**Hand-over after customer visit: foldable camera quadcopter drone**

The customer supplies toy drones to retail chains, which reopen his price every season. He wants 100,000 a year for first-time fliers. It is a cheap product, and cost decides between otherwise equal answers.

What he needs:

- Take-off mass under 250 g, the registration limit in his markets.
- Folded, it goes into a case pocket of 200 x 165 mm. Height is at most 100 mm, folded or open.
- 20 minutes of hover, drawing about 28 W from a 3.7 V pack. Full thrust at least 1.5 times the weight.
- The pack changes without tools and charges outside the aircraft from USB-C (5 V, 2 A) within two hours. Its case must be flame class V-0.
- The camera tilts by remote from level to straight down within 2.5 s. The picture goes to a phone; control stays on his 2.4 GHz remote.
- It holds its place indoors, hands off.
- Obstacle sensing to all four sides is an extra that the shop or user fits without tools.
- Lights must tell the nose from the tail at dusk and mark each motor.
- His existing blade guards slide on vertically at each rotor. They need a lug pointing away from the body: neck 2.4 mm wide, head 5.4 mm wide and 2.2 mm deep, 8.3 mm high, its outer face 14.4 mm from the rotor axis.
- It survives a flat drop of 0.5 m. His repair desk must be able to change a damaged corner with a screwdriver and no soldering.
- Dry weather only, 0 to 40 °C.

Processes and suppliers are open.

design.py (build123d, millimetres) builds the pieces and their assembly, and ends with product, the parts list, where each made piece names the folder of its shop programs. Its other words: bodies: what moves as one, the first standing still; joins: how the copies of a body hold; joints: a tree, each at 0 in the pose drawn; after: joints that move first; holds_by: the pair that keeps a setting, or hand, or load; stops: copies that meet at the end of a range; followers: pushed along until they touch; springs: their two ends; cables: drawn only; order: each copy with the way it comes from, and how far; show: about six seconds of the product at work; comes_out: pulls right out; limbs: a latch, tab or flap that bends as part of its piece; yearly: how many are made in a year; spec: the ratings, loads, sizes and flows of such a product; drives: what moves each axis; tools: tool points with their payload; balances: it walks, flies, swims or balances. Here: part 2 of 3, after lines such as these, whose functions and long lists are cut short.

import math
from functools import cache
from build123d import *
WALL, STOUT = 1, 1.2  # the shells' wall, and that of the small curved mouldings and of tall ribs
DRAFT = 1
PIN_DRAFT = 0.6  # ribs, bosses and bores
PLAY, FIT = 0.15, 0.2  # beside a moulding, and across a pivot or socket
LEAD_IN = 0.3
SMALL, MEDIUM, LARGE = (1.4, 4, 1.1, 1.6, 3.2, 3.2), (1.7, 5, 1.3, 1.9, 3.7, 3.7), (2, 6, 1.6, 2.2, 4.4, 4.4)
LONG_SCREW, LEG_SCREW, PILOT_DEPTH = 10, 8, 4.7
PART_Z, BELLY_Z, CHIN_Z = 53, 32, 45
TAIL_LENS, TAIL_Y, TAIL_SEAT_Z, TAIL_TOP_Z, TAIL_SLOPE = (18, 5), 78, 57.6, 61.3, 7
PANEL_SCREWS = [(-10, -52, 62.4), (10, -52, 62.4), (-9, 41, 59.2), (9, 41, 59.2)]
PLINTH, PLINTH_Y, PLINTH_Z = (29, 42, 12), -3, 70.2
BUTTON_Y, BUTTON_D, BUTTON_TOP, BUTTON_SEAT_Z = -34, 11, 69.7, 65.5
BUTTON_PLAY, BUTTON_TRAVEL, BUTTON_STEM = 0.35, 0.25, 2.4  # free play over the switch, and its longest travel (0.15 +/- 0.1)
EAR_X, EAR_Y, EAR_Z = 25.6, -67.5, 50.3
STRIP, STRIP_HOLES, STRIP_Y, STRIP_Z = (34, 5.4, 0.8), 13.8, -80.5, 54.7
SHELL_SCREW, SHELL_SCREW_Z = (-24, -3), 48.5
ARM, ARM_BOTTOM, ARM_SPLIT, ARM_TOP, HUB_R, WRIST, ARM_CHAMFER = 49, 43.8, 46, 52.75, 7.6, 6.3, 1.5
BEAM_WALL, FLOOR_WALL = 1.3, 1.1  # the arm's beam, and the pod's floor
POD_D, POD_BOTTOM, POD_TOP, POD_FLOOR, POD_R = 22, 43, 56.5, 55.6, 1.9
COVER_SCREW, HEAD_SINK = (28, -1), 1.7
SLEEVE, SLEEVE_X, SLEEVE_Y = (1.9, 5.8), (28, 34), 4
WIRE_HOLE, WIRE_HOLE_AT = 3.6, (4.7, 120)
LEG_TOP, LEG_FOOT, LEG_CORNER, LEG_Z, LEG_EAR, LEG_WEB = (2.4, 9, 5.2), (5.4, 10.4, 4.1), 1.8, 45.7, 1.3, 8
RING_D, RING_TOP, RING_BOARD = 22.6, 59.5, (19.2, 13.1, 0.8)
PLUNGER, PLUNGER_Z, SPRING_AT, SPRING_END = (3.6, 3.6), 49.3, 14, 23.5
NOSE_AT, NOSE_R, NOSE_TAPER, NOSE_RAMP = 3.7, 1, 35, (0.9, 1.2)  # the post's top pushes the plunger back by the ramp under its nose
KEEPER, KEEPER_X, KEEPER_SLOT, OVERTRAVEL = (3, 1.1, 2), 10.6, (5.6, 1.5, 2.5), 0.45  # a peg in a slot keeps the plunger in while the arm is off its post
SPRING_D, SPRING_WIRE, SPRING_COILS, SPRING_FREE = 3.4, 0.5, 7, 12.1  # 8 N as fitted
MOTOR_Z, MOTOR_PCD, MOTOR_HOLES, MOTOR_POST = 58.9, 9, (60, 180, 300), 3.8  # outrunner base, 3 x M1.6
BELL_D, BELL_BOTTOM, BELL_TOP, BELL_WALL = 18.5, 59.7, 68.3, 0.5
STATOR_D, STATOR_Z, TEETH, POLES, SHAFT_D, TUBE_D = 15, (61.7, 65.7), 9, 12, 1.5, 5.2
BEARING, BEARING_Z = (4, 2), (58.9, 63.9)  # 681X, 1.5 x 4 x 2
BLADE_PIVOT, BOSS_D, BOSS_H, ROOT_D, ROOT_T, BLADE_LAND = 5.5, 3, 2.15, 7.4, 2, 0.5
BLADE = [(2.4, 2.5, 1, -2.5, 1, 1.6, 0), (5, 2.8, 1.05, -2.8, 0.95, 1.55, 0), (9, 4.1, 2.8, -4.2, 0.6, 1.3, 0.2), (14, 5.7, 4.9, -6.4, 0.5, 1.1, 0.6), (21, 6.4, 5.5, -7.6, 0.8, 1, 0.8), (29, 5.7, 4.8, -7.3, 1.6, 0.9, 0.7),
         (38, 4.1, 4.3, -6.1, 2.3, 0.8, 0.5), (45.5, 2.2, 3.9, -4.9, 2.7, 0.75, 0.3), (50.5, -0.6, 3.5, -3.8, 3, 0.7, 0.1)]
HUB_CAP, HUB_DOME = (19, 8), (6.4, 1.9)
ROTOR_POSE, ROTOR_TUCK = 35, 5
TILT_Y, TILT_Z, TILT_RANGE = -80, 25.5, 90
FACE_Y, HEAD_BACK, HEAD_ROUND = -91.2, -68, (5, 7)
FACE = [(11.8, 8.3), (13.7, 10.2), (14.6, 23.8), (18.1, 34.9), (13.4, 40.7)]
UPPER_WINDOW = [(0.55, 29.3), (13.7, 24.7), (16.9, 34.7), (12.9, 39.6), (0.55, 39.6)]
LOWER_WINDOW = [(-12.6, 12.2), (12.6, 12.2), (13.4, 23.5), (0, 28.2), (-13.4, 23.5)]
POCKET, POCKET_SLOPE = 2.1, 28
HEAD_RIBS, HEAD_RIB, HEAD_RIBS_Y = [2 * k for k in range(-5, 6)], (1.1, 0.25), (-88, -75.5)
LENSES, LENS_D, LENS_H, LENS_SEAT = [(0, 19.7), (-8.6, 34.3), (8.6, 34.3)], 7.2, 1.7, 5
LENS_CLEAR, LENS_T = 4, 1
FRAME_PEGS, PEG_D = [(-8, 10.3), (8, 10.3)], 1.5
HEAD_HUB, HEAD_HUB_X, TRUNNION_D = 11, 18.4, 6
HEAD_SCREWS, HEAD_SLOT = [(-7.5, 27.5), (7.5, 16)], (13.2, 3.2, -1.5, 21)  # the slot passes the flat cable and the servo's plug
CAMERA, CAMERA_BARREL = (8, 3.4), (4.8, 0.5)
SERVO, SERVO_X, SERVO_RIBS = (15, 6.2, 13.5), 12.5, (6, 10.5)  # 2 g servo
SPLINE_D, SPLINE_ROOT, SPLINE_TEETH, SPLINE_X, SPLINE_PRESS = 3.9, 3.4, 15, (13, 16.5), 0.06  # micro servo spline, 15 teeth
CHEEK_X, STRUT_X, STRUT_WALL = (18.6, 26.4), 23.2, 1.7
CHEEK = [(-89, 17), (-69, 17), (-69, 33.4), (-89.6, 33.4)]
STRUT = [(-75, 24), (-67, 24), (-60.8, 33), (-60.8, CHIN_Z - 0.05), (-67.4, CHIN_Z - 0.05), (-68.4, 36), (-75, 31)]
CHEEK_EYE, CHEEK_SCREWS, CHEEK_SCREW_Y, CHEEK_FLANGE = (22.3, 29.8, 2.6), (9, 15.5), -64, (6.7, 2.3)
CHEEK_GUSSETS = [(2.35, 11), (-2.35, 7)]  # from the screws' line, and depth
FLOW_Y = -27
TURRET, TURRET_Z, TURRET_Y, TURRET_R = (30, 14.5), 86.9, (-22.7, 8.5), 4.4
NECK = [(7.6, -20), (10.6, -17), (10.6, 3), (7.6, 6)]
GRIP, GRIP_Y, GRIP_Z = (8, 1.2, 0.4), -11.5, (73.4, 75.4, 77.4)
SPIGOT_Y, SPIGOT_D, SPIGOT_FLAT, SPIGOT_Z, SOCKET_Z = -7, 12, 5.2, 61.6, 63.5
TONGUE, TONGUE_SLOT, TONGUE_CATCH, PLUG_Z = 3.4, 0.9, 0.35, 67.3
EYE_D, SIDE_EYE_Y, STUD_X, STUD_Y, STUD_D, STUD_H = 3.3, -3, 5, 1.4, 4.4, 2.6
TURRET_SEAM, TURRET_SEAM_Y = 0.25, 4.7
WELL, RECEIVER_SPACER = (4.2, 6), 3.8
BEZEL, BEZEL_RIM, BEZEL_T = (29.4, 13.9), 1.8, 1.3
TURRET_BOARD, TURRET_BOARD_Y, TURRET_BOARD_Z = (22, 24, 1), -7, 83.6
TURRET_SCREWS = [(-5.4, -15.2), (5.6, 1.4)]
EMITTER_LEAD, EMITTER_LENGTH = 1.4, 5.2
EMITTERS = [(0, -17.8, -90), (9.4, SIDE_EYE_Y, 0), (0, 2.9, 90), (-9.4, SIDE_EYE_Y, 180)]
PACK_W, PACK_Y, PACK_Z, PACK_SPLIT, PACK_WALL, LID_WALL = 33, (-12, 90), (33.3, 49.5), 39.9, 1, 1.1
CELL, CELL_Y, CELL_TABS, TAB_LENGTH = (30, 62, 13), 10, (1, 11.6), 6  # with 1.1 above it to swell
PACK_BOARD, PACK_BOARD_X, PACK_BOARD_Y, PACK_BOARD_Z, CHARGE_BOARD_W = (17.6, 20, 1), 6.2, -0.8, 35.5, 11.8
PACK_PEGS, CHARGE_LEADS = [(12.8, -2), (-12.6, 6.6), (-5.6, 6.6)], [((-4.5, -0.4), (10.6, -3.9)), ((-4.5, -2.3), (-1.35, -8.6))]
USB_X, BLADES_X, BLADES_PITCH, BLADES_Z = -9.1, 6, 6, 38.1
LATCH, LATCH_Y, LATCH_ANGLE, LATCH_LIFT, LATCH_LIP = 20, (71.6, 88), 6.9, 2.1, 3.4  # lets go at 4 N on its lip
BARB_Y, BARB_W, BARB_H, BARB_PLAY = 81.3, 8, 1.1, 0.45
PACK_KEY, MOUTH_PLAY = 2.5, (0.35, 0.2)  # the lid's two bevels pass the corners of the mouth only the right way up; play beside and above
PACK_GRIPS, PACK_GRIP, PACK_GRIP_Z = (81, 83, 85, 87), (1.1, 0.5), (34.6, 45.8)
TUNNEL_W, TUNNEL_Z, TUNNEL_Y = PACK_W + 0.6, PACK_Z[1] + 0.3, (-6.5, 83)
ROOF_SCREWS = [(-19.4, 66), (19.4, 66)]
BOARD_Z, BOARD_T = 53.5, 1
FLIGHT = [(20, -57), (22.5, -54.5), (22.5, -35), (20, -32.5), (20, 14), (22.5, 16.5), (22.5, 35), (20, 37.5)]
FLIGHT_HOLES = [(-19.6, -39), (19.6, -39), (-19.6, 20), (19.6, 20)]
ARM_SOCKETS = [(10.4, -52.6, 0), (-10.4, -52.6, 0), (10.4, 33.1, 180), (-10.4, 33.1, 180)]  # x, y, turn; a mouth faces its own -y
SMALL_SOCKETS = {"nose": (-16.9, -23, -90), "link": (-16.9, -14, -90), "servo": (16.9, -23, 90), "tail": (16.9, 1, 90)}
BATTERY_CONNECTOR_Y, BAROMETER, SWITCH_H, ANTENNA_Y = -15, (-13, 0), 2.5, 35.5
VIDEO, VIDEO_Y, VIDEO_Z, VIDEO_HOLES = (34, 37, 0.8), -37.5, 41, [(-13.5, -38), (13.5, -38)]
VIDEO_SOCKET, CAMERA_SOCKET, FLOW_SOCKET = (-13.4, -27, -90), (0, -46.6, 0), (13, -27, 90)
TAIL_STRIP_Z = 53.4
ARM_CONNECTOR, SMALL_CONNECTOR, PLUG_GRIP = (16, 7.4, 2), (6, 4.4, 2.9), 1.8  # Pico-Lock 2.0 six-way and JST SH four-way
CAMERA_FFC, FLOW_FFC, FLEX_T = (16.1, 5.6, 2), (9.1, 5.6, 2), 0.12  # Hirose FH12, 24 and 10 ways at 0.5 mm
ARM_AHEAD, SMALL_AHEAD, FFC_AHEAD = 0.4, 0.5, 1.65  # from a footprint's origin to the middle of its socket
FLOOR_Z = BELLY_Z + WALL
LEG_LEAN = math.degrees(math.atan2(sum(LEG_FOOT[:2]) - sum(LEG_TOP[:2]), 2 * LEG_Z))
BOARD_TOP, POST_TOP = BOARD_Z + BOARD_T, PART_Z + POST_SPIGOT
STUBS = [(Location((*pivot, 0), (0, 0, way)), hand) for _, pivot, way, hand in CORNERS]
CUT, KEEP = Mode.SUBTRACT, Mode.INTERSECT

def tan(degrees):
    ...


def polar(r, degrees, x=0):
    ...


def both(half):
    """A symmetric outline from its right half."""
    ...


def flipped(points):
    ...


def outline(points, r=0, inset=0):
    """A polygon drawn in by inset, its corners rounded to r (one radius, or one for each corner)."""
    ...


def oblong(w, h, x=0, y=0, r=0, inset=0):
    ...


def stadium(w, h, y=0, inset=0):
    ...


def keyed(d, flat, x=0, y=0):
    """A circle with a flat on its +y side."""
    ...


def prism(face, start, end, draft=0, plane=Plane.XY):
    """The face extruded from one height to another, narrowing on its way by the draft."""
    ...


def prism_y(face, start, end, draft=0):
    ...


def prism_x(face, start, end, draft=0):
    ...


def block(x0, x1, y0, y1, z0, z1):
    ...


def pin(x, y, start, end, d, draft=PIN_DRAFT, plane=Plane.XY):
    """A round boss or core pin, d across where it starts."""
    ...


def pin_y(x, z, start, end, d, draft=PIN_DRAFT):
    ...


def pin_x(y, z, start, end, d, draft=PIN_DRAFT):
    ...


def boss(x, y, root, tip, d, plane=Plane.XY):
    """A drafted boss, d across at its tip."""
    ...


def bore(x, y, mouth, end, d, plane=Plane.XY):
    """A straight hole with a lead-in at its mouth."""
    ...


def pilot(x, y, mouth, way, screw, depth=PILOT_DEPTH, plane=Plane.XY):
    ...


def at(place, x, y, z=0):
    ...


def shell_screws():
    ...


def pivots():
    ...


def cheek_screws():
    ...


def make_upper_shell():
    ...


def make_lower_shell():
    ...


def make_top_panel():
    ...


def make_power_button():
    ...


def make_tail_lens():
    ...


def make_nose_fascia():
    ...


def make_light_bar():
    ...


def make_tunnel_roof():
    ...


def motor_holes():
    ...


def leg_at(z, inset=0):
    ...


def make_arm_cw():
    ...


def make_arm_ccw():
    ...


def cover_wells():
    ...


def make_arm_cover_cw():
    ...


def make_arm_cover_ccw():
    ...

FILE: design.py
def make_leg():
    with BuildPart() as leg:
        loft([leg_at(0), leg_at(LEG_Z)], ruled=True)
        chamfer(leg.edges().group_by(Axis.Z)[0], 0.4)
        # the flange, with the ear that the cover's screw passes
        with BuildSketch(Plane.XY.offset(LEG_Z)):
            Polygon(*[(x, y) for y, x in both([(2.4, -2.4), (6.1, 2.4), (6.1, 6.6), (3.4, LEG_TOP[1])])], align=None)
            Circle(MEDIUM[3] / 2, mode=CUT)
        extrude(amount=LEG_EAR, dir=(0, 0, 1))
        loft([leg_at(LEG_WEB + STOUT, STOUT), leg_at(LEG_Z + 2, STOUT)], ruled=True, mode=CUT)
        loft([Pos(-z * tan(LEG_LEAN), 0, z) * oblong(LEG_FOOT[1] - LEG_FOOT[0], 2 * LEG_FOOT[2], sum(LEG_FOOT[:2]) / 2, 0, 2.2, STOUT + z * tan(DRAFT)) for z in (-0.1, LEG_WEB)], ruled=True, mode=CUT)
    return leg.part


def make_wire_sleeve():
    """Holds an arm's five wires together, so that their solder joints don't take the hinge's bending."""
    middle = ARM_BOTTOM + STOUT + SLEEVE[1] / 2
    with BuildPart() as sleeve:
        add(prism_x(oblong(*SLEEVE, 0, middle, 0.6), *SLEEVE_X))
        add(prism_x(oblong(*SLEEVE, 0, middle, 0.6, 0.35), *SLEEVE_X), mode=CUT)
    return sleeve.part


def keeper_slot(t=0):
    end = KEEPER_X + KEEPER[0] / 2 + OVERTRAVEL
    return prism(oblong(*KEEPER_SLOT[:2], end - KEEPER_SLOT[0] / 2, inset=-t), PLUNGER[1] / 2, PLUNGER[1] / 2 - KEEPER_SLOT[2] - t, PIN_DRAFT)


def make_plunger():
    half, under, tip = PLUNGER[0] / 2, -PLUNGER[1] / 2, NOSE_AT - NOSE_R
    apex = NOSE_AT - NOSE_R / math.sin(math.radians(NOSE_TAPER))
    shoulder = apex + half / tan(NOSE_TAPER)
    with BuildPart() as plunger:
        add(prism(outline([(apex, 0), (shoulder, -half), (SPRING_AT, -half), (SPRING_AT, half), (shoulder, half)], (NOSE_R, 0, 0, 0, 0)), under, -under))
        add(prism_y(outline([(tip - NOSE_RAMP[0], under), (tip + NOSE_RAMP[0], under), (tip - NOSE_RAMP[0], under + 2 * NOSE_RAMP[1])]), -half, half), mode=CUT)
        add(keeper_slot(), mode=CUT)
        add(pin_x(0, 0, SPRING_AT, SPRING_AT + 2.5, SPRING_D - 2 * SPRING_WIRE - 0.2, 5))
    return plunger.part


def make_detent_spring():
    with BuildPart() as spring:
        with BuildSketch():
            Circle(SPRING_D / 2)
            Circle(SPRING_D / 2 - SPRING_WIRE, mode=CUT)
        extrude(amount=SPRING_END - SPRING_AT)
    return spring.part


def make_light_ring():
    r, bell, hole = RING_D / 2, BELL_D / 2 + 0.4, MOTOR_PCD / 2 + MOTOR_POST / 2 + 0.1
    with BuildPart() as ring:
        with BuildSketch(Plane.XZ):
            with BuildLine():
                Polyline((r - 0.9, RING_TOP), (bell, RING_TOP), (bell - 0.1, MOTOR_Z), (hole, MOTOR_Z), (hole, MOTOR_Z - WALL), (r - 1.5, MOTOR_Z - WALL), (r - 1.3, POD_TOP), (r, POD_TOP))
                ThreePointArc((r, POD_TOP), (r - 0.25, (POD_TOP + RING_TOP) / 2 + 0.1), (r - 0.9, RING_TOP))
            make_face()
        revolve(axis=Axis.Z)
        # pegs that hold the ring board down
        add([boss(*polar(sum(RING_BOARD[:2]) / 4, angle), MOTOR_Z - 0.5, POD_FLOOR + RING_BOARD[2], 1.3) for angle in (90, 180, 270)])
    return ring.part


# Rotors

def blade_section(x, y0, z0, y1, z1, thick, camber):
    """Leading land, back, trailing land, face."""
    ends = [Vector(x, y, z + dz * BLADE_LAND / 2) for y, z, dz in ((y0, z0, -1), (y0, z0, 1), (y1, z1, 1), (y1, z1, -1))]
    back, face = (Vector(x, (y0 + y1) / 2, (z0 + z1) / 2 + camber + dz * thick / 2) for dz in (1, -1))
    curve = lambda *points: Edge.make_spline(list(points), parameters=[0, 0.5, 1])
    return Face(Wire([Edge.make_line(ends[0], ends[1]), curve(ends[1], back, ends[2]), Edge.make_line(ends[2], ends[3]), curve(ends[3], face, ends[0])]))


def make_blade_ccw():
    with BuildPart() as blade:
        loft([blade_section(*row) for row in BLADE])
        add(pin(0, 0, 0, ROOT_T, ROOT_D, 0))
        add(bore(0, 0, 0, ROOT_T + 1, BOSS_D + 0.2), mode=CUT)
    return blade.part


def make_blade_cw():
    with BuildPart() as blade:
        add(make_blade_ccw().mirror(Plane.XZ))
    return blade.part


def make_hub_cap():
    with BuildPart() as cap:
        with BuildSketch():
            SlotOverall(*HUB_CAP)
            Circle(HUB_CAP[1] / 2 + 1.2)
            with GridLocations(2 * BLADE_PIVOT, 0, 2, 1):
                Circle(0.9, mode=CUT)
        extrude(amount=WALL)
        add(pin(0, 0, WALL, WALL + HUB_DOME[1], HUB_DOME[0], 15))
        fillet(cap.edges().sort_by(Axis.Z)[-1], 1.2)
        add(pin(0, 0, 0, HUB_DOME[1], HUB_DOME[0] - 1.7, 20), mode=CUT)
    return cap.part


# The outrunner, bought as one unit

def make_motor_base():
    with BuildPart() as base:
        with BuildSketch(Plane.XY.offset(MOTOR_Z)):
            Circle(STATOR_D / 2)
            with PolarLocations(MOTOR_PCD / 2, 3, MOTOR_HOLES[0]):
                Circle(0.8, mode=CUT)
            with PolarLocations(WIRE_HOLE_AT[0], 3):
                SlotOverall(3.8, 2.6, rotation=90, mode=CUT)
        extrude(amount=1.6)
        add(pin(0, 0, MOTOR_Z, BEARING_Z[1] + BEARING[1], TUBE_D, 0))
        add([pin(0, 0, z, z + BEARING[1], BEARING[0], 0) for z in BEARING_Z], mode=CUT)
        add(pin(0, 0, MOTOR_Z, BELL_TOP, BEARING[0] - 0.8, 0), mode=CUT)
    return base.part


def make_motor_stator():
    with BuildPart() as stator:
        with BuildSketch(Plane.XY.offset(STATOR_Z[0])):
            Circle(STATOR_D / 2)
            Circle(STATOR_D / 2 - 0.7, mode=CUT)
            with PolarLocations(STATOR_D / 2, TEETH, 180 / TEETH):
                Rectangle(2, 1.2, mode=CUT)
            with PolarLocations(STATOR_D / 3, TEETH):
                Rectangle(4, 1.2)
            Circle(TUBE_D / 2 + 0.8)
            Circle(TUBE_D / 2, mode=CUT)
        extrude(amount=STATOR_Z[1] - STATOR_Z[0])
    return stator.part


def make_motor_winding():
    height, middle = STATOR_Z[1] - STATOR_Z[0], sum(STATOR_Z) / 2
    with BuildPart() as coil:
        loft([Plane.YZ.offset(x) * oblong(w, height + 1.8, 0, middle, 0.9) for x, w in ((3.6, 2.3), (6.4, 3.8))], ruled=True)
        add(block(3, 7, -0.6, 0.6, *STATOR_Z), mode=CUT)
    with BuildPart() as winding:
        with PolarLocations(0, TEETH):
            add(coil.part)
        add(pin(0, 0, STATOR_Z[0] - 0.7, STATOR_Z[0] - 0.2, 8, 0) - pin(0, 0, MOTOR_Z, BELL_TOP, 6.4, 0))
    return winding.part


def make_motor_bearing():
    with BuildPart() as bearing:
        with BuildSketch():
            Circle(BEARING[0] / 2)
            Circle(SHAFT_D / 2 + 0.02, mode=CUT)
        extrude(amount=BEARING[1])
    return bearing.part


def make_motor_bell():
    plate = BELL_TOP - 1.2
    with BuildPart() as bell:
        add(pin(0, 0, BELL_BOTTOM, BELL_TOP, BELL_D, 0))
        chamfer(bell.edges().sort_by(Axis.Z)[-1], 0.5)
        add(pin(0, 0, BELL_BOTTOM, plate, BELL_D - 2 * BELL_WALL, 0), mode=CUT)
        # two windows leave the bridge that carries the blades
        with BuildSketch(Plane.XY.offset(plate)) as windows:
            Circle(BELL_D / 2 - 1.6)
            Rectangle(BELL_D, 5.6, mode=CUT)
            fillet(windows.vertices(), 1)
        extrude(amount=2, mode=CUT)
        add([pin(side * BLADE_PIVOT, 0, BELL_TOP, BELL_TOP + BOSS_H, BOSS_D, 0) for side in (1, -1)])
        add([pin(side * BLADE_PIVOT, 0, plate, BELL_TOP + BOSS_H, 1.6, 0) for side in (1, -1)], mode=CUT)
        # hub, shaft and retaining clip
        add([pin(0, 0, BEARING_Z[1] + BEARING[1] + 0.05, plate, 2.4, 0), pin(0, 0, MOTOR_Z - 1, plate, SHAFT_D, 0), pin(0, 0, MOTOR_Z - 0.4, MOTOR_Z - 0.05, 2.6, 0)])
    return bell.part


def make_motor_magnets():
    with BuildPart() as magnets:
        with BuildSketch(Plane.XY.offset(STATOR_Z[0] - 0.3)):
            Circle(BELL_D / 2 - BELL_WALL)
            Circle(STATOR_D / 2 + 0.25, mode=CUT)
            with PolarLocations(STATOR_D / 2, POLES):
                Rectangle(2, 0.7, mode=CUT)
        extrude(amount=STATOR_Z[1] - STATOR_Z[0] + 0.6)
    return magnets.part


# Camera

FRAME_Y = FACE_Y + WALL
POCKET_Y = FRAME_Y + POCKET


def head_section(t=0):
    return outline(both(FACE), (1.5, 1.5, 0, 1, 1, 1, 1, 0, 1.5, 1.5), t - 0.2)


def head_hub(t, side):
    """Half of the hub in which the trunnions run, on one side of the seam."""
    return pin_x(TILT_Y, TILT_Z, t - HEAD_HUB_X, HEAD_HUB_X - t, HEAD_HUB - 2 * t, 0) & block(-30, 30, *sorted((TILT_Y - side * t, TILT_Y + side * 10)), 0, 50)


@cache
def head_front_form(t=0):
    with BuildPart() as form:
        add(prism_y(head_section(t), TILT_Y + t, POCKET_Y + t if t else FRAME_Y, DRAFT))
        add(head_hub(t, -1))
    return form.solid()


@cache
def head_rear_form(t=0):
    low, high = FACE[0][1] - 0.35, FACE[-1][1] + 0.35
    side = [(TILT_Y - 5, low), (HEAD_BACK, low + 0.6), (HEAD_BACK, high - 0.6), (TILT_Y - 5, high)]
    with BuildPart() as form:
        add(prism_y(head_section(t), TILT_Y - t, HEAD_BACK + 1, DRAFT))
        add(prism_x(outline([(y, z + (0.25 if z > TILT_Z else -0.25) * (y < TILT_Y)) for y, z in side], (0, HEAD_ROUND[1], HEAD_ROUND[0], 0), t), -25, 25), mode=KEEP)
        add(head_hub(t, 1))
    return form.solid()


def trunnion_bore():
    return pin_x(TILT_Y, TILT_Z, -HEAD_HUB_X - 2, HEAD_HUB_X + 2, TRUNNION_D + 0.35, 0)


def servo_room():
    low = TILT_Z - SERVO[1] / 2
    return block(SERVO_X - SERVO[0] - 0.1, SERVO_X + 0.1, TILT_Y - SERVO[1] / 2, TILT_Y + SERVO[1] / 2, low - 0.05, low + SERVO[2] + 0.05)


def servo_cradle(root, form):
    """Ribs across the servo and one behind its foot."""
    middle = TILT_Z - SERVO[1] / 2 + SERVO[2] / 2
    ribs = [prism_y(oblong(STOUT + 0.1, SERVO[2] + 4, x, middle), root, TILT_Y, PIN_DRAFT) for x in SERVO_RIBS]
    ribs.append(prism_y(oblong(STOUT + 0.1, 5, SERVO_X - SERVO[0] - 0.75, middle + 4), root, TILT_Y, PIN_DRAFT))
    return [(rib - servo_room()) & form for rib in ribs]


def head_ribs(end):
    """Fine ribs on the top, from the seam to the end."""
    width, height = HEAD_RIB
    return [prism_y(oblong(width, 1, x, FACE[-1][1] + 0.2 + height - 0.5), TILT_Y, end, DRAFT) for x in HEAD_RIBS]


def windows():
    return [UPPER_WINDOW, flipped(UPPER_WINDOW), LOWER_WINDOW]


def make_camera_front():
    inside = POCKET_Y + STOUT
    with BuildPart() as front:
        add([head_front_form(), *head_ribs(HEAD_RIBS_Y[0])])
        add(head_front_form(STOUT), mode=CUT)
        add([prism_y(outline(points), FRAME_Y, POCKET_Y, POCKET_SLOPE) for points in windows()], mode=CUT)
        add(servo_cradle(inside - 0.3, head_front_form(WALL / 2)))
        add([boss(x, z, 0.3 - inside, -TILT_Y, SMALL[5], Plane.XZ) for x, z in HEAD_SCREWS])
        add([pilot(x, z, -TILT_Y, 1, SMALL, 4, Plane.XZ) for x, z in HEAD_SCREWS], mode=CUT)
        # the camera's seat behind the lower lens; the upper two lenses are blind
        add(prism_y(oblong(CAMERA[0] + 2.8, CAMERA[0] + 2.8, *LENSES[0]), inside - 0.3, inside + 2, DRAFT))
        add(prism_y(oblong(CAMERA[0] + 0.2, CAMERA[0] + 0.2, *LENSES[0]), inside + 2.5, inside), mode=CUT)
        add(pin_y(*LENSES[0], POCKET_Y - 0.01, inside + 0.01, LENS_SEAT + 0.1, 0), mode=CUT)
        add([pin_y(x, z, POCKET_Y - 0.01, POCKET_Y + 0.25, LENS_SEAT + 0.1, 0) for x, z in LENSES[1:]], mode=CUT)
        add([pin_y(x, z, FRAME_Y, FRAME_Y + 1.8, PEG_D + 0.1, 0) for x, z in FRAME_PEGS], mode=CUT)
        add(trunnion_bore() - block(-13, 13, -100, -60, 0, 50), mode=CUT)
    return front.part


def make_camera_rear():
    with BuildPart() as rear:
        add([head_rear_form(), *head_ribs(HEAD_RIBS_Y[1])])
        add(head_rear_form(STOUT), mode=CUT)
        add(servo_cradle(HEAD_BACK, head_rear_form(WALL / 2)))
        add([boss(x, z, -HEAD_BACK, -TILT_Y, SMALL[4] + 2, Plane.XZ) & head_rear_form(WALL / 2) & block(-20, 20, TILT_Y, HEAD_BACK, 0, 50) for x, z in HEAD_SCREWS])
        add([boss(x, z, -HEAD_BACK - 1, -TILT_Y - WALL, SMALL[4], Plane.XZ) for x, z in HEAD_SCREWS], mode=CUT)
        add([pin_y(x, z, TILT_Y - 1, TILT_Y + 2, SMALL[3], 0) for x, z in HEAD_SCREWS], mode=CUT)
        add(prism_y(oblong(*HEAD_SLOT, 1), HEAD_BACK + 1, HEAD_BACK - WALL - 0.5), mode=CUT)
        add(trunnion_bore() - block(-13, 13, -100, -60, 0, 50), mode=CUT)
    return rear.part


def make_camera_frame():
    with BuildPart() as frame:
        with BuildSketch(Plane.XZ.offset(-FRAME_Y)):
            add(head_section(0.2))
            add([outline(points, 0.5) for points in windows()], mode=CUT)
        extrude(amount=WALL)
        add([pin_y(x, z, FRAME_Y, FRAME_Y + 1.5, PEG_D, 2) for x, z in FRAME_PEGS])
    return frame.part


def make_camera_lens():
    """A meniscus without power, so that the module behind it keeps its focus."""
    sag = LENS_H - 1
    inner = ((LENS_D / 2) ** 2 + sag ** 2) / (2 * sag) - LENS_T / 3
    apex, edge = (0, LENS_H - LENS_T), (LENS_CLEAR / 2, LENS_H - LENS_T - inner + math.sqrt(inner ** 2 - (LENS_CLEAR / 2) ** 2))
    with BuildPart() as lens:
        with BuildSketch(Plane.XZ):
            with BuildLine():
                Line((0, LENS_H), apex)
                TangentArc(apex, edge, tangent=(1, 0))
                Polyline(edge, (LENS_CLEAR / 2 + 0.05, -0.2), (LENS_SEAT / 2, -0.2), (LENS_SEAT / 2, 0), (LENS_D / 2, 0), (LENS_D / 2, 1))
                TangentArc((0, LENS_H), (LENS_D / 2, 1), tangent=(1, 0))
            make_face()
        revolve(axis=Axis.Z)
    return lens.part


@cache
def cheek_form(t=0):
    with BuildPart() as form:
        add(prism_x(outline(CHEEK, (5.5, 2.5, 3, 5.5), t), CHEEK_X[0] - t, CHEEK_X[1] - t, 2))
        fillet(form.faces().sort_by(Axis.X)[-1].edges(), 1.8 - t)
        add(prism_x(outline(STRUT, 0, t * STRUT_WALL / WALL), CHEEK_X[0] - t, STRUT_X - t * STRUT_WALL / WALL, DRAFT))
    return form.solid()


def cheek_eye():
    return pin_y(*CHEEK_EYE[:2], CHEEK[0][0] - 20, CHEEK[0][0] + 3, CHEEK_EYE[2], 0)


def under_flange(x):
    return CHIN_Z - CHEEK_FLANGE[1] + (STRUT_X - WALL - abs(x)) * tan(PIN_DRAFT)


def spline(press=0):
    """The section of the servo's output, or that of a socket which is tighter by press."""
    pitch = 360 / SPLINE_TEETH
    tooth = ((SPLINE_ROOT, -0.5), (SPLINE_D, -0.1), (SPLINE_D, 0.1))
    return Pos(TILT_Y, TILT_Z) * outline([polar((d - press) / 2, (k + part) * pitch) for k in range(SPLINE_TEETH) for d, part in tooth])


def make_cheek_right():
    with BuildPart() as cheek:
        add(cheek_form())
        add(cheek_form(WALL), mode=CUT)
        add(cheek_eye(), mode=CUT)
        # the trunnion, whose splined socket is pressed onto the servo's output
        add(boss(TILT_Y, TILT_Z, CHEEK_X[1] - WALL / 2, SERVO_X + 0.7, TRUNNION_D, Plane.YZ))
        chamfer(cheek.edges().filter_by(GeomType.CIRCLE).sort_by(Axis.X)[0], LEAD_IN)
        add(prism_x(spline(SPLINE_PRESS), SERVO_X, SPLINE_X[1] + FIT), mode=CUT)
        add([pin_x(TILT_Y, TILT_Z, SPLINE_X[0], SPLINE_X[0] + 0.9, SPLINE_D + 2 * LEAD_IN, 40), pin_x(TILT_Y, TILT_Z, SPLINE_X[1], CHEEK_X[1] - WALL, SPLINE_ROOT - FIT)], mode=CUT)
        # the flange that is screwed under the nose, and its gussets
        add(prism_x(oblong(6, 2 * CHEEK_FLANGE[1], CHEEK_SCREW_Y, CHIN_Z), STRUT_X - WALL, CHEEK_FLANGE[0], PIN_DRAFT) & block(0, 30, -80, -50, 30, CHIN_Z))
        for y, depth in CHEEK_GUSSETS:
            gusset = outline([(CHEEK_SCREWS[0] + 2, CHIN_Z - 1), (CHEEK_X[0] + 0.5, CHIN_Z - depth), (STRUT_X - 0.5, CHIN_Z - depth), (STRUT_X - 0.5, CHIN_Z - 1)])
            add(prism_x(oblong(STOUT + 0.2, 24, CHEEK_SCREW_Y + y, CHIN_Z - 5), STRUT_X, CHEEK_SCREWS[0], PIN_DRAFT) & prism_y(gusset, -70, -55))
        add([pin(x, CHEEK_SCREW_Y, CHIN_Z - CHEEK_FLANGE[1] - 0.1, CHIN_Z + 1, MEDIUM[3], 0) for x in CHEEK_SCREWS], mode=CUT)
    return cheek.part


def make_cheek_left():
    with BuildPart() as cheek:
        add(make_cheek_right().mirror(Plane.YZ))
    return cheek.part


def make_servo_case():
    low = TILT_Z - SERVO[1] / 2
    with BuildPart() as case:
        add(prism_x(oblong(*SERVO[1:], TILT_Y, low + SERVO[2] / 2, 0.6), SERVO_X - SERVO[0], SERVO_X))
        add(pin_x(TILT_Y, TILT_Z, SERVO_X - 2, SERVO_X, SPLINE_D + 0.15, 0), mode=CUT)
    return case.part


def make_servo_output():
    with BuildPart() as output:
        add(pin_x(TILT_Y, TILT_Z, SERVO_X - 1.95, SPLINE_X[0], SPLINE_D + 0.05, 0))
        add(prism_x(spline(), *SPLINE_X))
    return output.part


def make_camera_module():
    """Looks along -z."""
    with BuildPart() as module:
        add(prism(oblong(CAMERA[0], CAMERA[0], r=0.4), 0, CAMERA[1]))
        add(pin(0, 0, 0, -CAMERA_BARREL[1], CAMERA_BARREL[0], 0))
        add(pin(0, 0, -CAMERA_BARREL[1], 0, 2.4, 50), mode=CUT)
    return module.part


# Obstacle turret

@cache
def turret_form(t=0):
    with BuildPart() as form:
        add(prism_y(stadium(*TURRET, TURRET_Z, t), TURRET_Y[0] - 3, TURRET_Y[1] - t))
        fillet(form.faces().sort_by(Axis.Y)[-1].edges(), TURRET_R - t)
        if not t:
            flanks = [prism_y(stadium(*TURRET, TURRET_Z, TURRET_SEAM), TURRET_SEAM_Y, TURRET_SEAM_Y + side * 0.4, -45) for side in (1, -1)]
            add(prism_y(stadium(*TURRET, TURRET_Z, -1), TURRET_SEAM_Y - 0.4, TURRET_SEAM_Y + 0.4).cut(*flanks), mode=CUT)
    return form.solid()


@cache
def turret_base_form(t=0):
    with BuildPart() as form:
        add(turret_form(t))
        add(prism(outline(both(NECK), 1.2, t), TURRET_Z - 2.5, PLINTH_Z + t, DRAFT))
        add(prism(keyed(SPIGOT_D - FIT - 2 * t, SPIGOT_FLAT - FIT / 2 - t, 0, SPIGOT_Y), PLINTH_Z + 1.5, SPIGOT_Z - t, PIN_DRAFT))
        if not t:
            chamfer(form.edges().group_by(Axis.Z)[0], LEAD_IN)
    return form.solid()


def turret_mouth(way):
    return prism(oblong(40, 10, 0, TURRET_Y[0] - 5 + 10 * tan(DRAFT)), TURRET_Z + 10 * way, TURRET_Z - way, DRAFT)


def turret_eyes():
    return [pin_x(SIDE_EYE_Y, TURRET_Z, side * 12.5, side * 17, EYE_D, 0) for side in (1, -1)] + [pin_y(0, TURRET_Z, TURRET_Y[1] - 2, TURRET_Y[1] + 2, EYE_D, 0)]


def tongue_slots():
    return [prism(oblong(2 * SPIGOT_D, TONGUE_SLOT, 0, SPIGOT_Y + side * (TONGUE + TONGUE_SLOT) / 2), SPIGOT_Z - 1, PLINTH_Z - 0.2) for side in (1, -1)]


def turret_barb():
    """Lead-in below, and above it a ramp of 45 degrees that draws the turret down and lets go when it is pulled."""
    lip = SPIGOT_D / 2 - (PLINTH_Z + 0.1 - SOCKET_Z) * tan(PIN_DRAFT)
    crest = SOCKET_Z - TONGUE_CATCH - 0.02
    with BuildPart() as barb:
        with BuildSketch(Plane.XZ):
            Polygon((lip - 0.7, SPIGOT_Z + 0.1), (lip - 0.35, SPIGOT_Z + 0.1), (lip + TONGUE_CATCH, crest - 0.15), (lip + TONGUE_CATCH, crest), (lip - 0.7, crest + TONGUE_CATCH + 0.7), align=None)
        revolve(axis=Axis.Z)
        add(block(-9, 9, -TONGUE / 2, TONGUE / 2, SPIGOT_Z, PLINTH_Z), mode=KEEP)
    return Pos(0, SPIGOT_Y) * barb.part


def make_turret_base():
    with BuildPart() as base:
        add(turret_base_form())
        add(turret_base_form(WALL), mode=CUT)
        split(bisect_by=Plane.XY.offset(TURRET_Z), keep=Keep.BOTTOM)
        add([turret_mouth(-1), *turret_eyes()], mode=CUT)
        add([prism_x(oblong(*GRIP[:2], GRIP_Y, z), side * (NECK[1][0] - 0.3), side * (NECK[1][0] + GRIP[2] - 0.1), 20) for side in (1, -1) for z in GRIP_Z])
        add([boss(x, y, PLINTH_Z + WALL / 2, TURRET_BOARD_Z, SMALL[4] + 1.9) for x, y in TURRET_SCREWS])
        add([boss(x, y, PLINTH_Z - 0.1, TURRET_BOARD_Z - WALL, SMALL[4]) for x, y in TURRET_SCREWS], mode=CUT)
        add([pin(x, y, TURRET_BOARD_Z - 2, TURRET_BOARD_Z + 1, SMALL[3], 0) for x, y in TURRET_SCREWS], mode=CUT)
        # two barbed tongues in the spigot
        add(turret_barb())
        add(tongue_slots(), mode=CUT)
    return base.part


def make_turret_cap():
    top, seat = TURRET_Z + TURRET[1] / 2, TURRET_BOARD_Z + TURRET_BOARD[2]
    with BuildPart() as cap:
        add(turret_form())
        add(turret_form(STOUT), mode=CUT)
        split(bisect_by=Plane.XY.offset(TURRET_Z), keep=Keep.TOP)
        add([turret_mouth(1), *turret_eyes()], mode=CUT)
        # a well down to the board hides the receiver from the lamps
        add(boss(-STUD_X, STUD_Y, top - WALL / 2, seat, WELL[1]))
        add(pin(-STUD_X, STUD_Y, seat, top - STOUT, WELL[0]), mode=CUT)
        # the two studs: a cup, and the collar of the receiver's dome
        add([pin(STUD_X, STUD_Y, top - 0.3, top + STUD_H, STUD_D, 2), pin(-STUD_X, STUD_Y, top - 0.3, top + 1, STUD_D + 1, 2)])
        add([pin(STUD_X, STUD_Y, top + STUD_H, top + 0.3, STUD_D - 2.1, 2), pin(-STUD_X, STUD_Y, top - 2, top + 2, STUD_D - 1, 0)], mode=CUT)
        add([boss(x, y, top - WALL / 2, seat, SMALL[5]) for x, y in TURRET_SCREWS])
        add([pilot(x, y, seat, 1, SMALL, 5) for x, y in TURRET_SCREWS], mode=CUT)
    return cap.part


def make_turret_bezel():
    """Faces +z."""
    with BuildPart() as bezel:
        add(prism(stadium(*BEZEL), 0, BEZEL_T))
        fillet(bezel.edges().group_by(Axis.Z)[-1], 0.7)
        add(prism(stadium(*TURRET, 0, STOUT + 0.04), 0, -2, DRAFT))
        add(prism(stadium(*BEZEL, 0, BEZEL_RIM), -0.2, BEZEL_T), mode=CUT)
        add(prism(stadium(*BEZEL, 0, BEZEL_RIM + 0.8), -3, 0), mode=CUT)
    return bezel.part


def make_turret_window():
    with BuildPart() as window:
        add(prism(stadium(*BEZEL, 0, BEZEL_RIM + 0.05), -0.2, WALL - 0.2))
        add(pin(0, 0, WALL - 0.2, WALL + 0.2, EYE_D + 2.4, 20))
        add(pin(0, 0, -1, 3, EYE_D, 0), mode=CUT)
    return window.part


def make_emitter():
    """A 3 mm infrared lamp that looks along +x, its leads bent down into the board."""
    with BuildPart() as lamp:
        add(pin_x(0, 0, 0, EMITTER_LENGTH, 3, 0))
        fillet(lamp.edges().sort_by(Axis.X)[-1], 1.4)
        add(pin_x(0, 0, 0, 1, 3.8, 0))
        for y in (-1.27, 1.27):
            add([block(-EMITTER_LEAD - 0.25, 0.1, y - 0.25, y + 0.25, -0.25, 0.25), block(-EMITTER_LEAD - 0.25, -EMITTER_LEAD + 0.25, y - 0.25, y + 0.25, TURRET_BOARD_Z + TURRET_BOARD[2] - TURRET_Z, 0)])
    return lamp.part


def make_receiver():
    """Round-headed infrared receiver on a black spacer; its dome stands out of the left stud."""
    seat, top = TURRET_BOARD_Z + TURRET_BOARD[2], TURRET_Z + TURRET[1] / 2
    with BuildPart() as receiver:
        add(pin(0, 0, top - 3, top + STUD_H + 1, STUD_D - 1.2, 0))
        fillet(receiver.edges().sort_by(Axis.Z)[-1], 1.5)
        add(pin(0, 0, seat, top - 2.4, RECEIVER_SPACER, 0))
    return receiver.part


def make_turret_plug():
    """Board stacker, 4 pins at 2 mm."""
    with BuildPart() as plug:
        add(block(-4, 4, -1, 1, PLUG_Z, TURRET_BOARD_Z))
        add([block(x - 0.25, x + 0.25, -0.25, 0.25, BOARD_TOP + 4, PLINTH_Z) for x in (-3, -1, 1, 3)])
    return plug.part


def make_turret_socket():
    with BuildPart() as socket:
        add(block(-4.2, 4.2, -1.2, 1.2, 0, 8.5))
        add([block(x - 0.23, x + 0.23, -0.23, 0.23, 3, 9) for x in (-3, -1, 1, 3)], mode=CUT)
    return socket.part


# Battery

def pack_form(t, end):
    with BuildPart() as form:
        way = math.copysign(1, end - PACK_SPLIT)
        add(prism(oblong(PACK_W, PACK_Y[1] - PACK_Y[0], 0, sum(PACK_Y) / 2, 2, t), PACK_SPLIT - way * t, end - way * t, PIN_DRAFT))
        if not t:
            chamfer(form.edges().group_by(Axis.Z)[-1 if way > 0 else 0], 0.5)
        if way > 0:
            x = PACK_W / 2 - (end - PACK_SPLIT) * tan(PIN_DRAFT) - PACK_KEY
            add(prism_y(outline(both([(x + 20, end - 20), (x - 5, end + 5)]), inset=t), PACK_Y[0] - 1, PACK_Y[1] + 1), mode=KEEP)
    return form.solid()


def pack_grips(end):
    width, height = PACK_GRIP
    return [prism(oblong(2 * height, width, side * PACK_W / 2, y), PACK_SPLIT, end, PIN_DRAFT) for side in (1, -1) for y in PACK_GRIPS]


def pack_ports():
    top = PACK_BOARD_Z + PACK_BOARD[2]
    return [prism(oblong(w, 3, x, PACK_Y[0] + 0.4), PACK_SPLIT + 1, top - 0.1, DRAFT) for x, w in ((USB_X, 9.6), (BLADES_X, 13.6))]


def make_battery_tub():
    floor, bottom = PACK_Z[0] + PACK_WALL, PACK_Z[0]
    with BuildPart() as tub:
        add([pack_form(0, bottom), *pack_grips(PACK_GRIP_Z[0])])
        add(pack_form(PACK_WALL, bottom), mode=CUT)
        add(pack_ports(), mode=CUT)
        # the latch: a tongue of the floor with a barb, and a lip below the belly by which the thumb presses it and pulls the pack
        with BuildSketch(Plane.XY.offset(bottom - 1)):
            with Locations((0, (sum(LATCH_Y) + 0.9) / 2)):
                Rectangle(LATCH + 2, LATCH_Y[1] - LATCH_Y[0] + 0.9)
            with Locations((0, sum(LATCH_Y) / 2 - 1)):
                Rectangle(LATCH, LATCH_Y[1] - LATCH_Y[0] + 2, mode=CUT)
        extrude(amount=PACK_WALL + 1.01, mode=CUT)
        add(prism_x(outline([(BARB_Y - 2.8, bottom + 0.1), (BARB_Y - 0.6, bottom - BARB_H), (BARB_Y, bottom - BARB_H), (BARB_Y, bottom + 0.1)]), -BARB_W / 2, BARB_W / 2))
        add(prism(oblong(LATCH - 0.4, 1.8, 0, LATCH_Y[1] - 1), bottom + 0.1, bottom - LATCH_LIP, 4))
        # rests and pegs for the boards, and the cell's end stop
        add([boss(x, y, floor - 0.3, PACK_BOARD_Z, 3.4) for x, y in PACK_PEGS])
        add([pin(x, y, PACK_BOARD_Z, PACK_BOARD_Z + 2.4, 1.5, 2) for x, y in PACK_PEGS])
        add([prism(oblong(w, STOUT, x, y), floor - 0.3, PACK_BOARD_Z, DRAFT) for w, x, y in ((5, USB_X, PACK_Y[0] + 3), (12, PACK_BOARD_X, PACK_Y[0] + 2.4), (4, CELL_TABS[1] + 0.6, CELL_Y - 2))])
        add([prism(oblong(4.2, STOUT + 0.1, side * (LATCH / 2 + 3.7), CELL_Y + CELL[1] + 0.85), floor - 0.3, PACK_SPLIT, DRAFT) for side in (1, -1)])
    return tub.part


def make_battery_lid():
    with BuildPart() as lid:
        add([pack_form(0, PACK_Z[1]), *pack_grips(PACK_GRIP_Z[1])])
        add(pack_form(LID_WALL, PACK_Z[1]), mode=CUT)
        # a fin that stops the latch before it is overbent, tongues that find the tub's wall, and seven finger ridges
        add(prism(oblong(1.5, 5, 0, PACK_Y[1] - 3.1), PACK_Z[1] - 0.5, PACK_SPLIT, 0.5))
        add(prism(oblong(1.3, 3.8, 0, PACK_Y[1] - 3.4), PACK_SPLIT + 0.3, PACK_Z[0] + PACK_WALL + LATCH_LIFT, DRAFT))
        for side in (1, -1):
            add([prism(oblong(2.4, STOUT + 0.3, side * (PACK_W / 2 - 1.7), y), PACK_Z[1] - 0.5, PACK_SPLIT, 0.5) & pack_form(PACK_WALL / 2, PACK_Z[1]) for y in (2, 82)])
            add([prism(oblong(1.6, STOUT + 0.1, side * (PACK_W / 2 - 1.9), y), PACK_SPLIT + 0.3, PACK_SPLIT - 1.5, 2) for y in (2, 82)])
        add([prism(oblong(1.4, 2, x, PACK_Y[1] - 0.4), PACK_SPLIT, PACK_Z[1] - 2, 1) - pack_form(PACK_WALL / 2, PACK_Z[1]) for x in (-9, -6, -3, 0, 3, 6, 9)])
    return lid.part


def make_cell():
    floor, top = PACK_Z[0] + PACK_WALL, PACK_BOARD_Z + PACK_BOARD[2]
    with BuildPart() as cell:
        add(prism_y(oblong(CELL[0], CELL[2], 0, floor + CELL[2] / 2, 1.6), CELL_Y, CELL_Y + CELL[1]))
        add([block(x - 2.2, x + 2.2, CELL_Y - TAB_LENGTH, CELL_Y + 1, top, top + 0.3) for x in CELL_TABS])
    return cell.part


def make_pack_socket():
    """Two-pole blade socket, 25 A."""
    with BuildPart() as socket:
        add(block(-6.5, 6.5, 0, 7, 0, 3.2))
        z = BLADES_Z - PACK_BOARD_Z - PACK_BOARD[2]
        add([block(x - 2.05, x + 2.05, 0, 5.6, z - 0.32, z + 0.32) for x in (-BLADES_PITCH / 2, BLADES_PITCH / 2)], mode=CUT)
    return socket.part


def make_battery_connector():
    """Two-pole blade header, 25 A, hanging under the flight board."""
    with BuildPart() as connector:
        add(block(-6.5, 6.5, BATTERY_CONNECTOR_Y - 3, PACK_Y[0] - FIT, BLADES_Z - 2, BOARD_Z))
        add([block(x - 2, x + 2, PACK_Y[0] - FIT, PACK_Y[0] + 5, BLADES_Z - 0.3, BLADES_Z + 0.3) for x in (-BLADES_PITCH / 2, BLADES_PITCH / 2)])
    return connector.part


# Boards and what stands on them

def board(face, thickness, holes=(), d=2):
    with BuildPart() as plate:
        with BuildSketch():
            add(face)
            if holes:
                with Locations(list(holes)):
                    Circle(d / 2, mode=CUT)
        extrude(amount=thickness)
    return plate.part

def make_flight_board():
    return board(outline(both(FLIGHT)), BOARD_T, FLIGHT_HOLES)


def make_video_board():
    return board(oblong(*VIDEO[:2], 0, VIDEO_Y), VIDEO[2], VIDEO_HOLES)


def make_pack_board():
    return board(oblong(*PACK_BOARD[:2], PACK_BOARD_X, PACK_BOARD_Y), PACK_BOARD[2], PACK_PEGS[:1], 1.6)


def make_charge_board():
    return board(oblong(CHARGE_BOARD_W, PACK_BOARD[1], USB_X, PACK_BOARD_Y), PACK_BOARD[2], PACK_PEGS[1:], 1.6)


def make_turret_board():
    return board(oblong(*TURRET_BOARD[:2], 0, TURRET_BOARD_Y), TURRET_BOARD[2], TURRET_SCREWS, SMALL[3])


def make_lamp_strip():
    return board(oblong(*STRIP[:2]), STRIP[2], [(-STRIP_HOLES, 0), (STRIP_HOLES, 0)], SMALL[3])


def make_tail_strip():
    """The nose's board, but with red lamps."""
    return make_lamp_strip()


def make_ring_board():
    return board(Face(Wire.make_circle(RING_BOARD[0] / 2)), RING_BOARD[2], [(0, 0)], RING_BOARD[1])


def wire_socket(width, depth, height):
    """A side-entry socket whose mouth faces -y, with a keyway; it grips its plug."""
    with BuildPart() as socket:
        add(block(-width / 2, width / 2, -depth / 2, depth / 2, 0, height))
        add(wire_plug(width - 0.04, depth, height), mode=CUT)
    return socket.part


def wire_plug(width, depth, height):
    with BuildPart() as plug:
        add(block(1 - width / 2, width / 2 - 1, -depth / 2, depth / 2 - 1.2, 0.35, height - 0.35))
        add(block(0.5 - width / 2, 1 - width / 2, -depth / 2, depth / 2 - 1.2, 0.35, height / 2))
        add(block(-width / 2, width / 2, -depth / 2 - PLUG_GRIP, -depth / 2, 0.1, height))
    return plug.part


def ribbon_socket(width, depth, height):
    with BuildPart() as socket:
        add(block(-width / 2, width / 2, -depth / 2, depth / 2, 0, height))
        add(block(1.75 - width / 2, width / 2 - 1.75, -depth / 2, 0, 0.6, 1.1), mode=CUT)
    return socket.part


def make_power_switch():
    with BuildPart() as switch:
        add(block(-2.1, 2.1, -1.6, 1.6, 0, SWITCH_H - 0.6))
        add(pin(0, 0, SWITCH_H, 1, 2.3, 0), mode=CUT)
    return switch.part


def make_switch_key():
    with BuildPart() as key:
        add(pin(0, 0, 1 + BUTTON_TRAVEL, SWITCH_H, 2.2, 0))
    return key.part


def make_barometer_foam():
    with BuildPart() as foam:
        add(block(-3, 3, -3, 3, 0, 4))
        add(block(-1.6, 1.6, -1.6, 1.6, 0, 1.6), mode=CUT)
    return foam.part


def make_screw(d, length, head_d, head_h, point=0):
    """A pan head screw with a cross recess."""
    with BuildPart() as screw:
        add(pin(0, 0, 0, head_h, head_d, 0))
        fillet(screw.edges().sort_by(Axis.Z)[-1], 0.4 * head_h)
        add(pin(0, 0, 0, point - length, d, 0))
        if point:
            add(pin(0, 0, point - length, -length, d, 26))
        with BuildSketch(Plane.XY.offset(head_h)):
            Rectangle(0.55 * head_d, 0.13 * head_d)
            Rectangle(0.13 * head_d, 0.55 * head_d)
        extrude(amount=-0.55 * head_h, mode=CUT)
    return screw.part


def tapping(screw, length=None):
    d = screw[0]
    return make_screw(d, length or screw[1], 1.9 * d, 0.83 * d, 0.8 * d)


# Places

FLIP, FACING_FRONT, FACING_BACK = Rot(X=180), Rot(X=90), Rot(X=-90)
SIDES = (1, -1)
ROTOR_TOP = BELL_TOP + BOSS_H
PODS = [place * Pos(ARM, 0) for place, _ in STUBS]
ROTORS = [Pos(pod.position) * Rot(Z=ROTOR_POSE) for pod in PODS]
BLADES = [[rotor * Rot(Z=turn) * Pos(BLADE_PIVOT, 0, BELL_TOP + 0.05) for turn in (0, 180)] for rotor in ROTORS]
RINGS = [pod * Rot(Z=WIRE_HOLE_AT[1] * hand) for pod, (_, hand) in zip(PODS, STUBS)]
CLOCKWISE, COUNTER = ([k for k, (_, hand) in enumerate(STUBS) if hand == way] for way in SIDES)
PACK_BOARD_TOP, VIDEO_TOP = PACK_BOARD_Z + PACK_BOARD[2], VIDEO_Z + VIDEO[2]
STRIP_BACK = STRIP_Y + STRIP[2]


def seated(socket, z, ahead):
    return Location((*socket[:2], z), (0, 0, socket[2])) * Pos(0, -ahead)


ARM_PLUGS = [seated(socket, BOARD_TOP, ARM_AHEAD) for socket in ARM_SOCKETS]
SMALL_PLUGS = {**{name: seated(socket, BOARD_TOP, SMALL_AHEAD) for name, socket in SMALL_SOCKETS.items()}, "video": seated(VIDEO_SOCKET, VIDEO_TOP, SMALL_AHEAD)}
CAMERA_SEAT, FLOW_SEAT = (seated(socket, VIDEO_TOP, FFC_AHEAD) for socket in (CAMERA_SOCKET, FLOW_SOCKET))

if __name__ == "__main__":
    small_screw, medium_screw, long_screw, large_screw = tapping(SMALL), tapping(MEDIUM), tapping(MEDIUM, LONG_SCREW), tapping(LARGE)
    leg_screw, cheek_screw, sleeve = tapping(MEDIUM, LEG_SCREW), tapping(MEDIUM, LARGE[1]), make_wire_sleeve()
    motor_screw, blade_screw = make_screw(1.6, 6, 3.2, 1.3), make_screw(1.6, 4, 3.2, 1.3)
    arm_cw, arm_ccw, cover_cw, cover_ccw, leg = make_arm_cw(), make_arm_ccw(), make_arm_cover_cw(), make_arm_cover_ccw(), make_leg()
    plunger, spring, ring, ring_board = make_plunger(), make_detent_spring(), make_light_ring(), make_ring_board()
    base, stator, winding, bearing, bell, magnets = make_motor_base(), make_motor_stator(), make_motor_winding(), make_motor_bearing(), make_motor_bell(), make_motor_magnets()
    blade_cw, blade_ccw, hub_cap = make_blade_cw(), make_blade_ccw(), make_hub_cap()
    strip, lens, module, emitter = make_lamp_strip(), make_camera_lens(), make_camera_module(), make_emitter()
    arm_socket, arm_plug, small_socket, small_plug = wire_socket(*ARM_CONNECTOR), wire_plug(*ARM_CONNECTOR), wire_socket(*SMALL_CONNECTOR), wire_plug(*SMALL_CONNECTOR)
    turret_face = Pos(0, TURRET_Y[0], TURRET_Z) * FACING_FRONT

    assembly = Compound(children=[
        Location() * make_lower_shell(),  # Lower shell-1
        Location() * make_upper_shell(),  # Upper shell-1
        Location() * make_top_panel(),  # Top panel-1
        Pos(0, BUTTON_Y) * make_power_button(),  # Power button-1
        Pos(0, TAIL_Y) * make_tail_lens(),  # Tail lens-1
        Location() * make_nose_fascia(),  # Nose fascia-1
        Location() * make_light_bar(),  # Light bar-1
        Location() * make_tunnel_roof(),  # Tunnel roof-1
        *[Pos(x, y, POST_TOP + WALL) * large_screw for x, y in pivots()],  # Pivot screw
        *[Pos(x, y, SHELL_SCREW_Z - WALL) * FLIP * medium_screw for x, y in shell_screws()],  # Shell screw
        *[Pos(x, y, z - WALL) * FLIP * medium_screw for x, y, z in PANEL_SCREWS],  # Panel screw
        *[Pos(side * EAR_X, EAR_Y, EAR_Z + 1.1) * medium_screw for side in SIDES],  # Fascia screw
        *[Pos(x, y, TUNNEL_Z + WALL) * medium_screw for x, y in ROOF_SCREWS],  # Roof screw
        Pos(0, STRIP_BACK, STRIP_Z) * FACING_FRONT * strip,  # Lamp strip-1
        Pos(0, TAIL_Y, TAIL_STRIP_Z) * make_tail_strip(),  # Tail strip-1
        *[Pos(side * STRIP_HOLES, STRIP_BACK, STRIP_Z) * FACING_BACK * small_screw for side in SIDES],  # Strip screw
        *[Pos(side * STRIP_HOLES, TAIL_Y, TAIL_STRIP_Z + STRIP[2]) * small_screw for side in SIDES],  # Strip screw
        Pos(Z=BOARD_Z) * make_flight_board(),  # Flight board-1
        Pos(Z=VIDEO_Z) * make_video_board(),  # Video board-1
        *[Pos(x, y, VIDEO_TOP) * medium_screw for x, y in VIDEO_HOLES],  # Board screw
        *[Pos(x, y, BOARD_TOP) * medium_screw for x, y in FLIGHT_HOLES[:2]],  # Board screw
        *[Pos(x, y, BOARD_TOP) * long_screw for x, y in FLIGHT_HOLES[2:]],  # Long screw
        *[place * arm_socket for place in ARM_PLUGS],  # Arm socket
        *[place * arm_plug for place in ARM_PLUGS],  # Arm plug
        *[place * small_socket for place in SMALL_PLUGS.values()],  # Signal socket
        *[place * small_plug for place in SMALL_PLUGS.values()],  # Signal plug
        CAMERA_SEAT * ribbon_socket(*CAMERA_FFC),  # Camera socket-1
        FLOW_SEAT * ribbon_socket(*FLOW_FFC),  # Flow socket-1
        Pos(0, SPIGOT_Y, BOARD_TOP) * make_turret_socket(),  # Turret socket-1
        Pos(BLADES_X, 0) * make_battery_connector(),  # Battery connector-1
        Pos(0, BUTTON_Y, BOARD_TOP) * make_power_switch(),  # Power switch-1
        Pos(0, BUTTON_Y, BOARD_TOP) * make_switch_key(),  # Switch key-1
        Pos(*BAROMETER, BOARD_TOP) * make_barometer_foam(),  # Barometer foam-1
        Pos(0, FLOW_Y, FLOOR_Z) * module,  # Flow camera-1
        *[STUBS[k][0] * arm_cw for k in CLOCKWISE],  # Arm CW
        *[STUBS[k][0] * arm_ccw for k in COUNTER],  # Arm CCW
        *[STUBS[k][0] * cover_cw for k in CLOCKWISE],  # Arm cover CW
        *[STUBS[k][0] * cover_ccw for k in COUNTER],  # Arm cover CCW
        *[place * Pos(x, y * hand, z + HEAD_SINK) * FLIP * medium_screw for place, hand in STUBS for x, y, z in cover_wells()[:1]],  # Cover screw
        *[pod * Pos(Z=POD_BOTTOM + HEAD_SINK) * FLIP * leg_screw for pod in PODS],  # Leg screw
        *[place * Pos(0, SLEEVE_Y * hand) * sleeve for place, hand in STUBS],  # Wire sleeve
        *[pod * leg for pod in PODS],  # Leg
        *[place * Pos(Z=PLUNGER_Z) * plunger for place, _ in STUBS],  # Plunger
        *[place * Pos(SPRING_AT, 0, PLUNGER_Z) * Rot(Y=90) * spring for place, _ in STUBS],  # Detent spring
        *[place * Pos(Z=POD_FLOOR) * ring_board for place in RINGS],  # Ring board
        *[place * ring for place in RINGS],  # Light ring
        *[pod * base for pod in PODS],  # Motor base
        *[pod * stator for pod in PODS],  # Motor stator
        *[pod * winding for pod in PODS],  # Motor winding
        *[pod * Pos(Z=z) * bearing for pod in PODS for z in BEARING_Z],  # Motor bearing
        *[rotor * bell for rotor in ROTORS],  # Motor bell
        *[rotor * magnets for rotor in ROTORS],  # Motor magnets
        *[place * Pos(x, y, POD_FLOOR - FLOOR_WALL) * FLIP * motor_screw for place, _ in STUBS for x, y in motor_holes()],  # Motor screw
        *[place * blade_cw for k in CLOCKWISE for place in BLADES[k]],  # Blade CW
        *[place * blade_ccw for k in COUNTER for place in BLADES[k]],  # Blade CCW
        *[rotor * Pos(Z=ROTOR_TOP) * hub_cap for rotor in ROTORS],  # Hub cap
        *[rotor * Pos(side * BLADE_PIVOT, 0, ROTOR_TOP + WALL) * blade_screw for rotor in ROTORS for side in SIDES],  # Blade screw
        Location() * make_cheek_right(),  # Cheek right-1
        Location() * make_cheek_left(),  # Cheek left-1
        *[Pos(x, y, under_flange(x)) * FLIP * cheek_screw for x, y in cheek_screws()],  # Cheek screw
        Location() * make_camera_front(),  # Camera front-1
        Location() * make_camera_rear(),  # Camera rear-1
        Location() * make_camera_frame(),  # Camera frame-1
        *[Pos(x, POCKET_Y, z) * FACING_FRONT * lens for x, z in LENSES],  # Camera lens
        Pos(LENSES[0][0], POCKET_Y + STOUT, LENSES[0][1]) * FACING_BACK * module,  # Nose camera-1
        Location() * make_servo_case(),  # Servo case-1
        Location() * make_servo_output(),  # Servo output-1
        *[Pos(x, TILT_Y + WALL, z) * FACING_BACK * small_screw for x, z in HEAD_SCREWS],  # Head screw
        Location() * make_turret_base(),  # Turret base-1
        Location() * make_turret_cap(),  # Turret cap-1
        turret_face * make_turret_bezel(),  # Turret bezel-1
        turret_face * make_turret_window(),  # Turret window-1
        Pos(Z=TURRET_BOARD_Z) * make_turret_board(),  # Turret board-1
        *[Location((x, y, TURRET_Z), (0, 0, turn)) * emitter for x, y, turn in EMITTERS],  # Emitter
        Pos(-STUD_X, STUD_Y) * make_receiver(),  # Receiver-1
        Pos(0, SPIGOT_Y) * make_turret_plug(),  # Turret plug-1
        *[Pos(x, y, TURRET_BOARD_Z - WALL) * FLIP * tapping(SMALL, 6) for x, y in TURRET_SCREWS],  # Turret screw
        Location() * make_battery_tub(),  # Battery tub-1
        Location() * make_battery_lid(),  # Battery lid-1
        Location() * make_cell(),  # Cell-1
        Pos(Z=PACK_BOARD_Z) * make_pack_board(),  # Pack board-1
        Pos(Z=PACK_BOARD_Z) * make_charge_board(),  # Charge board-1
        Pos(BLADES_X, PACK_Y[0], PACK_BOARD_TOP) * make_pack_socket(),  # Pack socket-1
    ])


# The product

def copies(piece, *numbers):
    return [f"{piece}-{n}" for n in numbers]


def share(piece, k, each=1):
    """The copies of a piece that belong to corner k."""
    return copies(piece, *range(k * each + 1, (k + 1) * each + 1))


def handed(piece, k, each=1):
    return share(f"{piece} CW", CLOCKWISE.index(k), each) if k in CLOCKWISE else share(f"{piece} CCW", COUNTER.index(k), each)


def made(name, material, finish):
    return {name: {"folder": name.lower().replace(" ", "_"), "material": material, "finish": finish}}


def bought(name, what, finish, grams, **more):
    return {name: {"bought": what, "finish": finish, "grams": grams, **more}}


def screws(what, *names):
    return {name: {"bought": what, "finish": "blackened steel"} for name in names}


def tapped(points, top, depth):
    return [{"male": False, "d": 1.6, "pitch": 0.35, "from": [x, y, top], "to": [x, y, top + depth]} for x, y in points]


def put(names, way=None, travel=20):
    names = [names] if isinstance(names, str) else names
    return {"put": names, "from": list(way), "travel": travel} if way else {"put": names}


def cable(d, colour, points):
    """Points are (body, place) or (body, place, direction)."""
    places = [Vector(p[1]) for p in points]
    through = []
    for k, (body, place, *way) in enumerate(points):
        steps = [(b - a).normalized() for a, b in zip(places[max(k - 1, 0):k + 1], places[max(k, 1):k + 2])]
        through.append([body, list(place), list((Vector(way[0]) if way else sum(steps, Vector())).normalized())])
    return {"d": d, "finish": f"{colour} rubber", "through": through}


def lead_end(plug, size, x=0):
    return at(plug, x, -size[1] / 2 - PLUG_GRIP, size[2] / 2)


UP, DOWN, FRONT, BACK, RIGHT, LEFT = (0, 0, 1), (0, 0, -1), (0, -1, 0), (0, 1, 0), (1, 0, 0), (-1, 0, 0)
BLACK, CARBON, GREY = "#1b1c1f plastic", "#55575c plastic", "#404247 plastic"
MOTOR = "brushless outrunner motor 1504, 5200 rpm/V, 3.7 V 5.4 A"
SERVO_UNIT, SWITCH = "2 g coreless servo, 250:1, 3.7 V 0.2 A", "tactile switch PTS810, 1.6 N"
# Each arm's wires: diameter, colour, height in the arm. Three phases (AWG 24, 5.4 A), then the lamp pair.
ARM_WIRES = [(1, "black", 46.6), (1, "red", 47.6), (1, "white", 48.6), (0.5, "red", 49.4), (0.5, "black", 49.9)]
# Folding winds 9 mm of each wire round the post; a slack coil in the stub pays it out. Its middle, radius, and first and last rise
COIL_AT, COIL_R, COIL_RISE = (-17.5, 3.2), 4.7, (-2, 3)

bodies, joints, stops, followers, springs, drives, cables, joins, arm_steps, blade_steps = {"frame": []}, [], [], [], [], [], [], [], [], []
crosswise, stowed, folded = {}, {}, {}
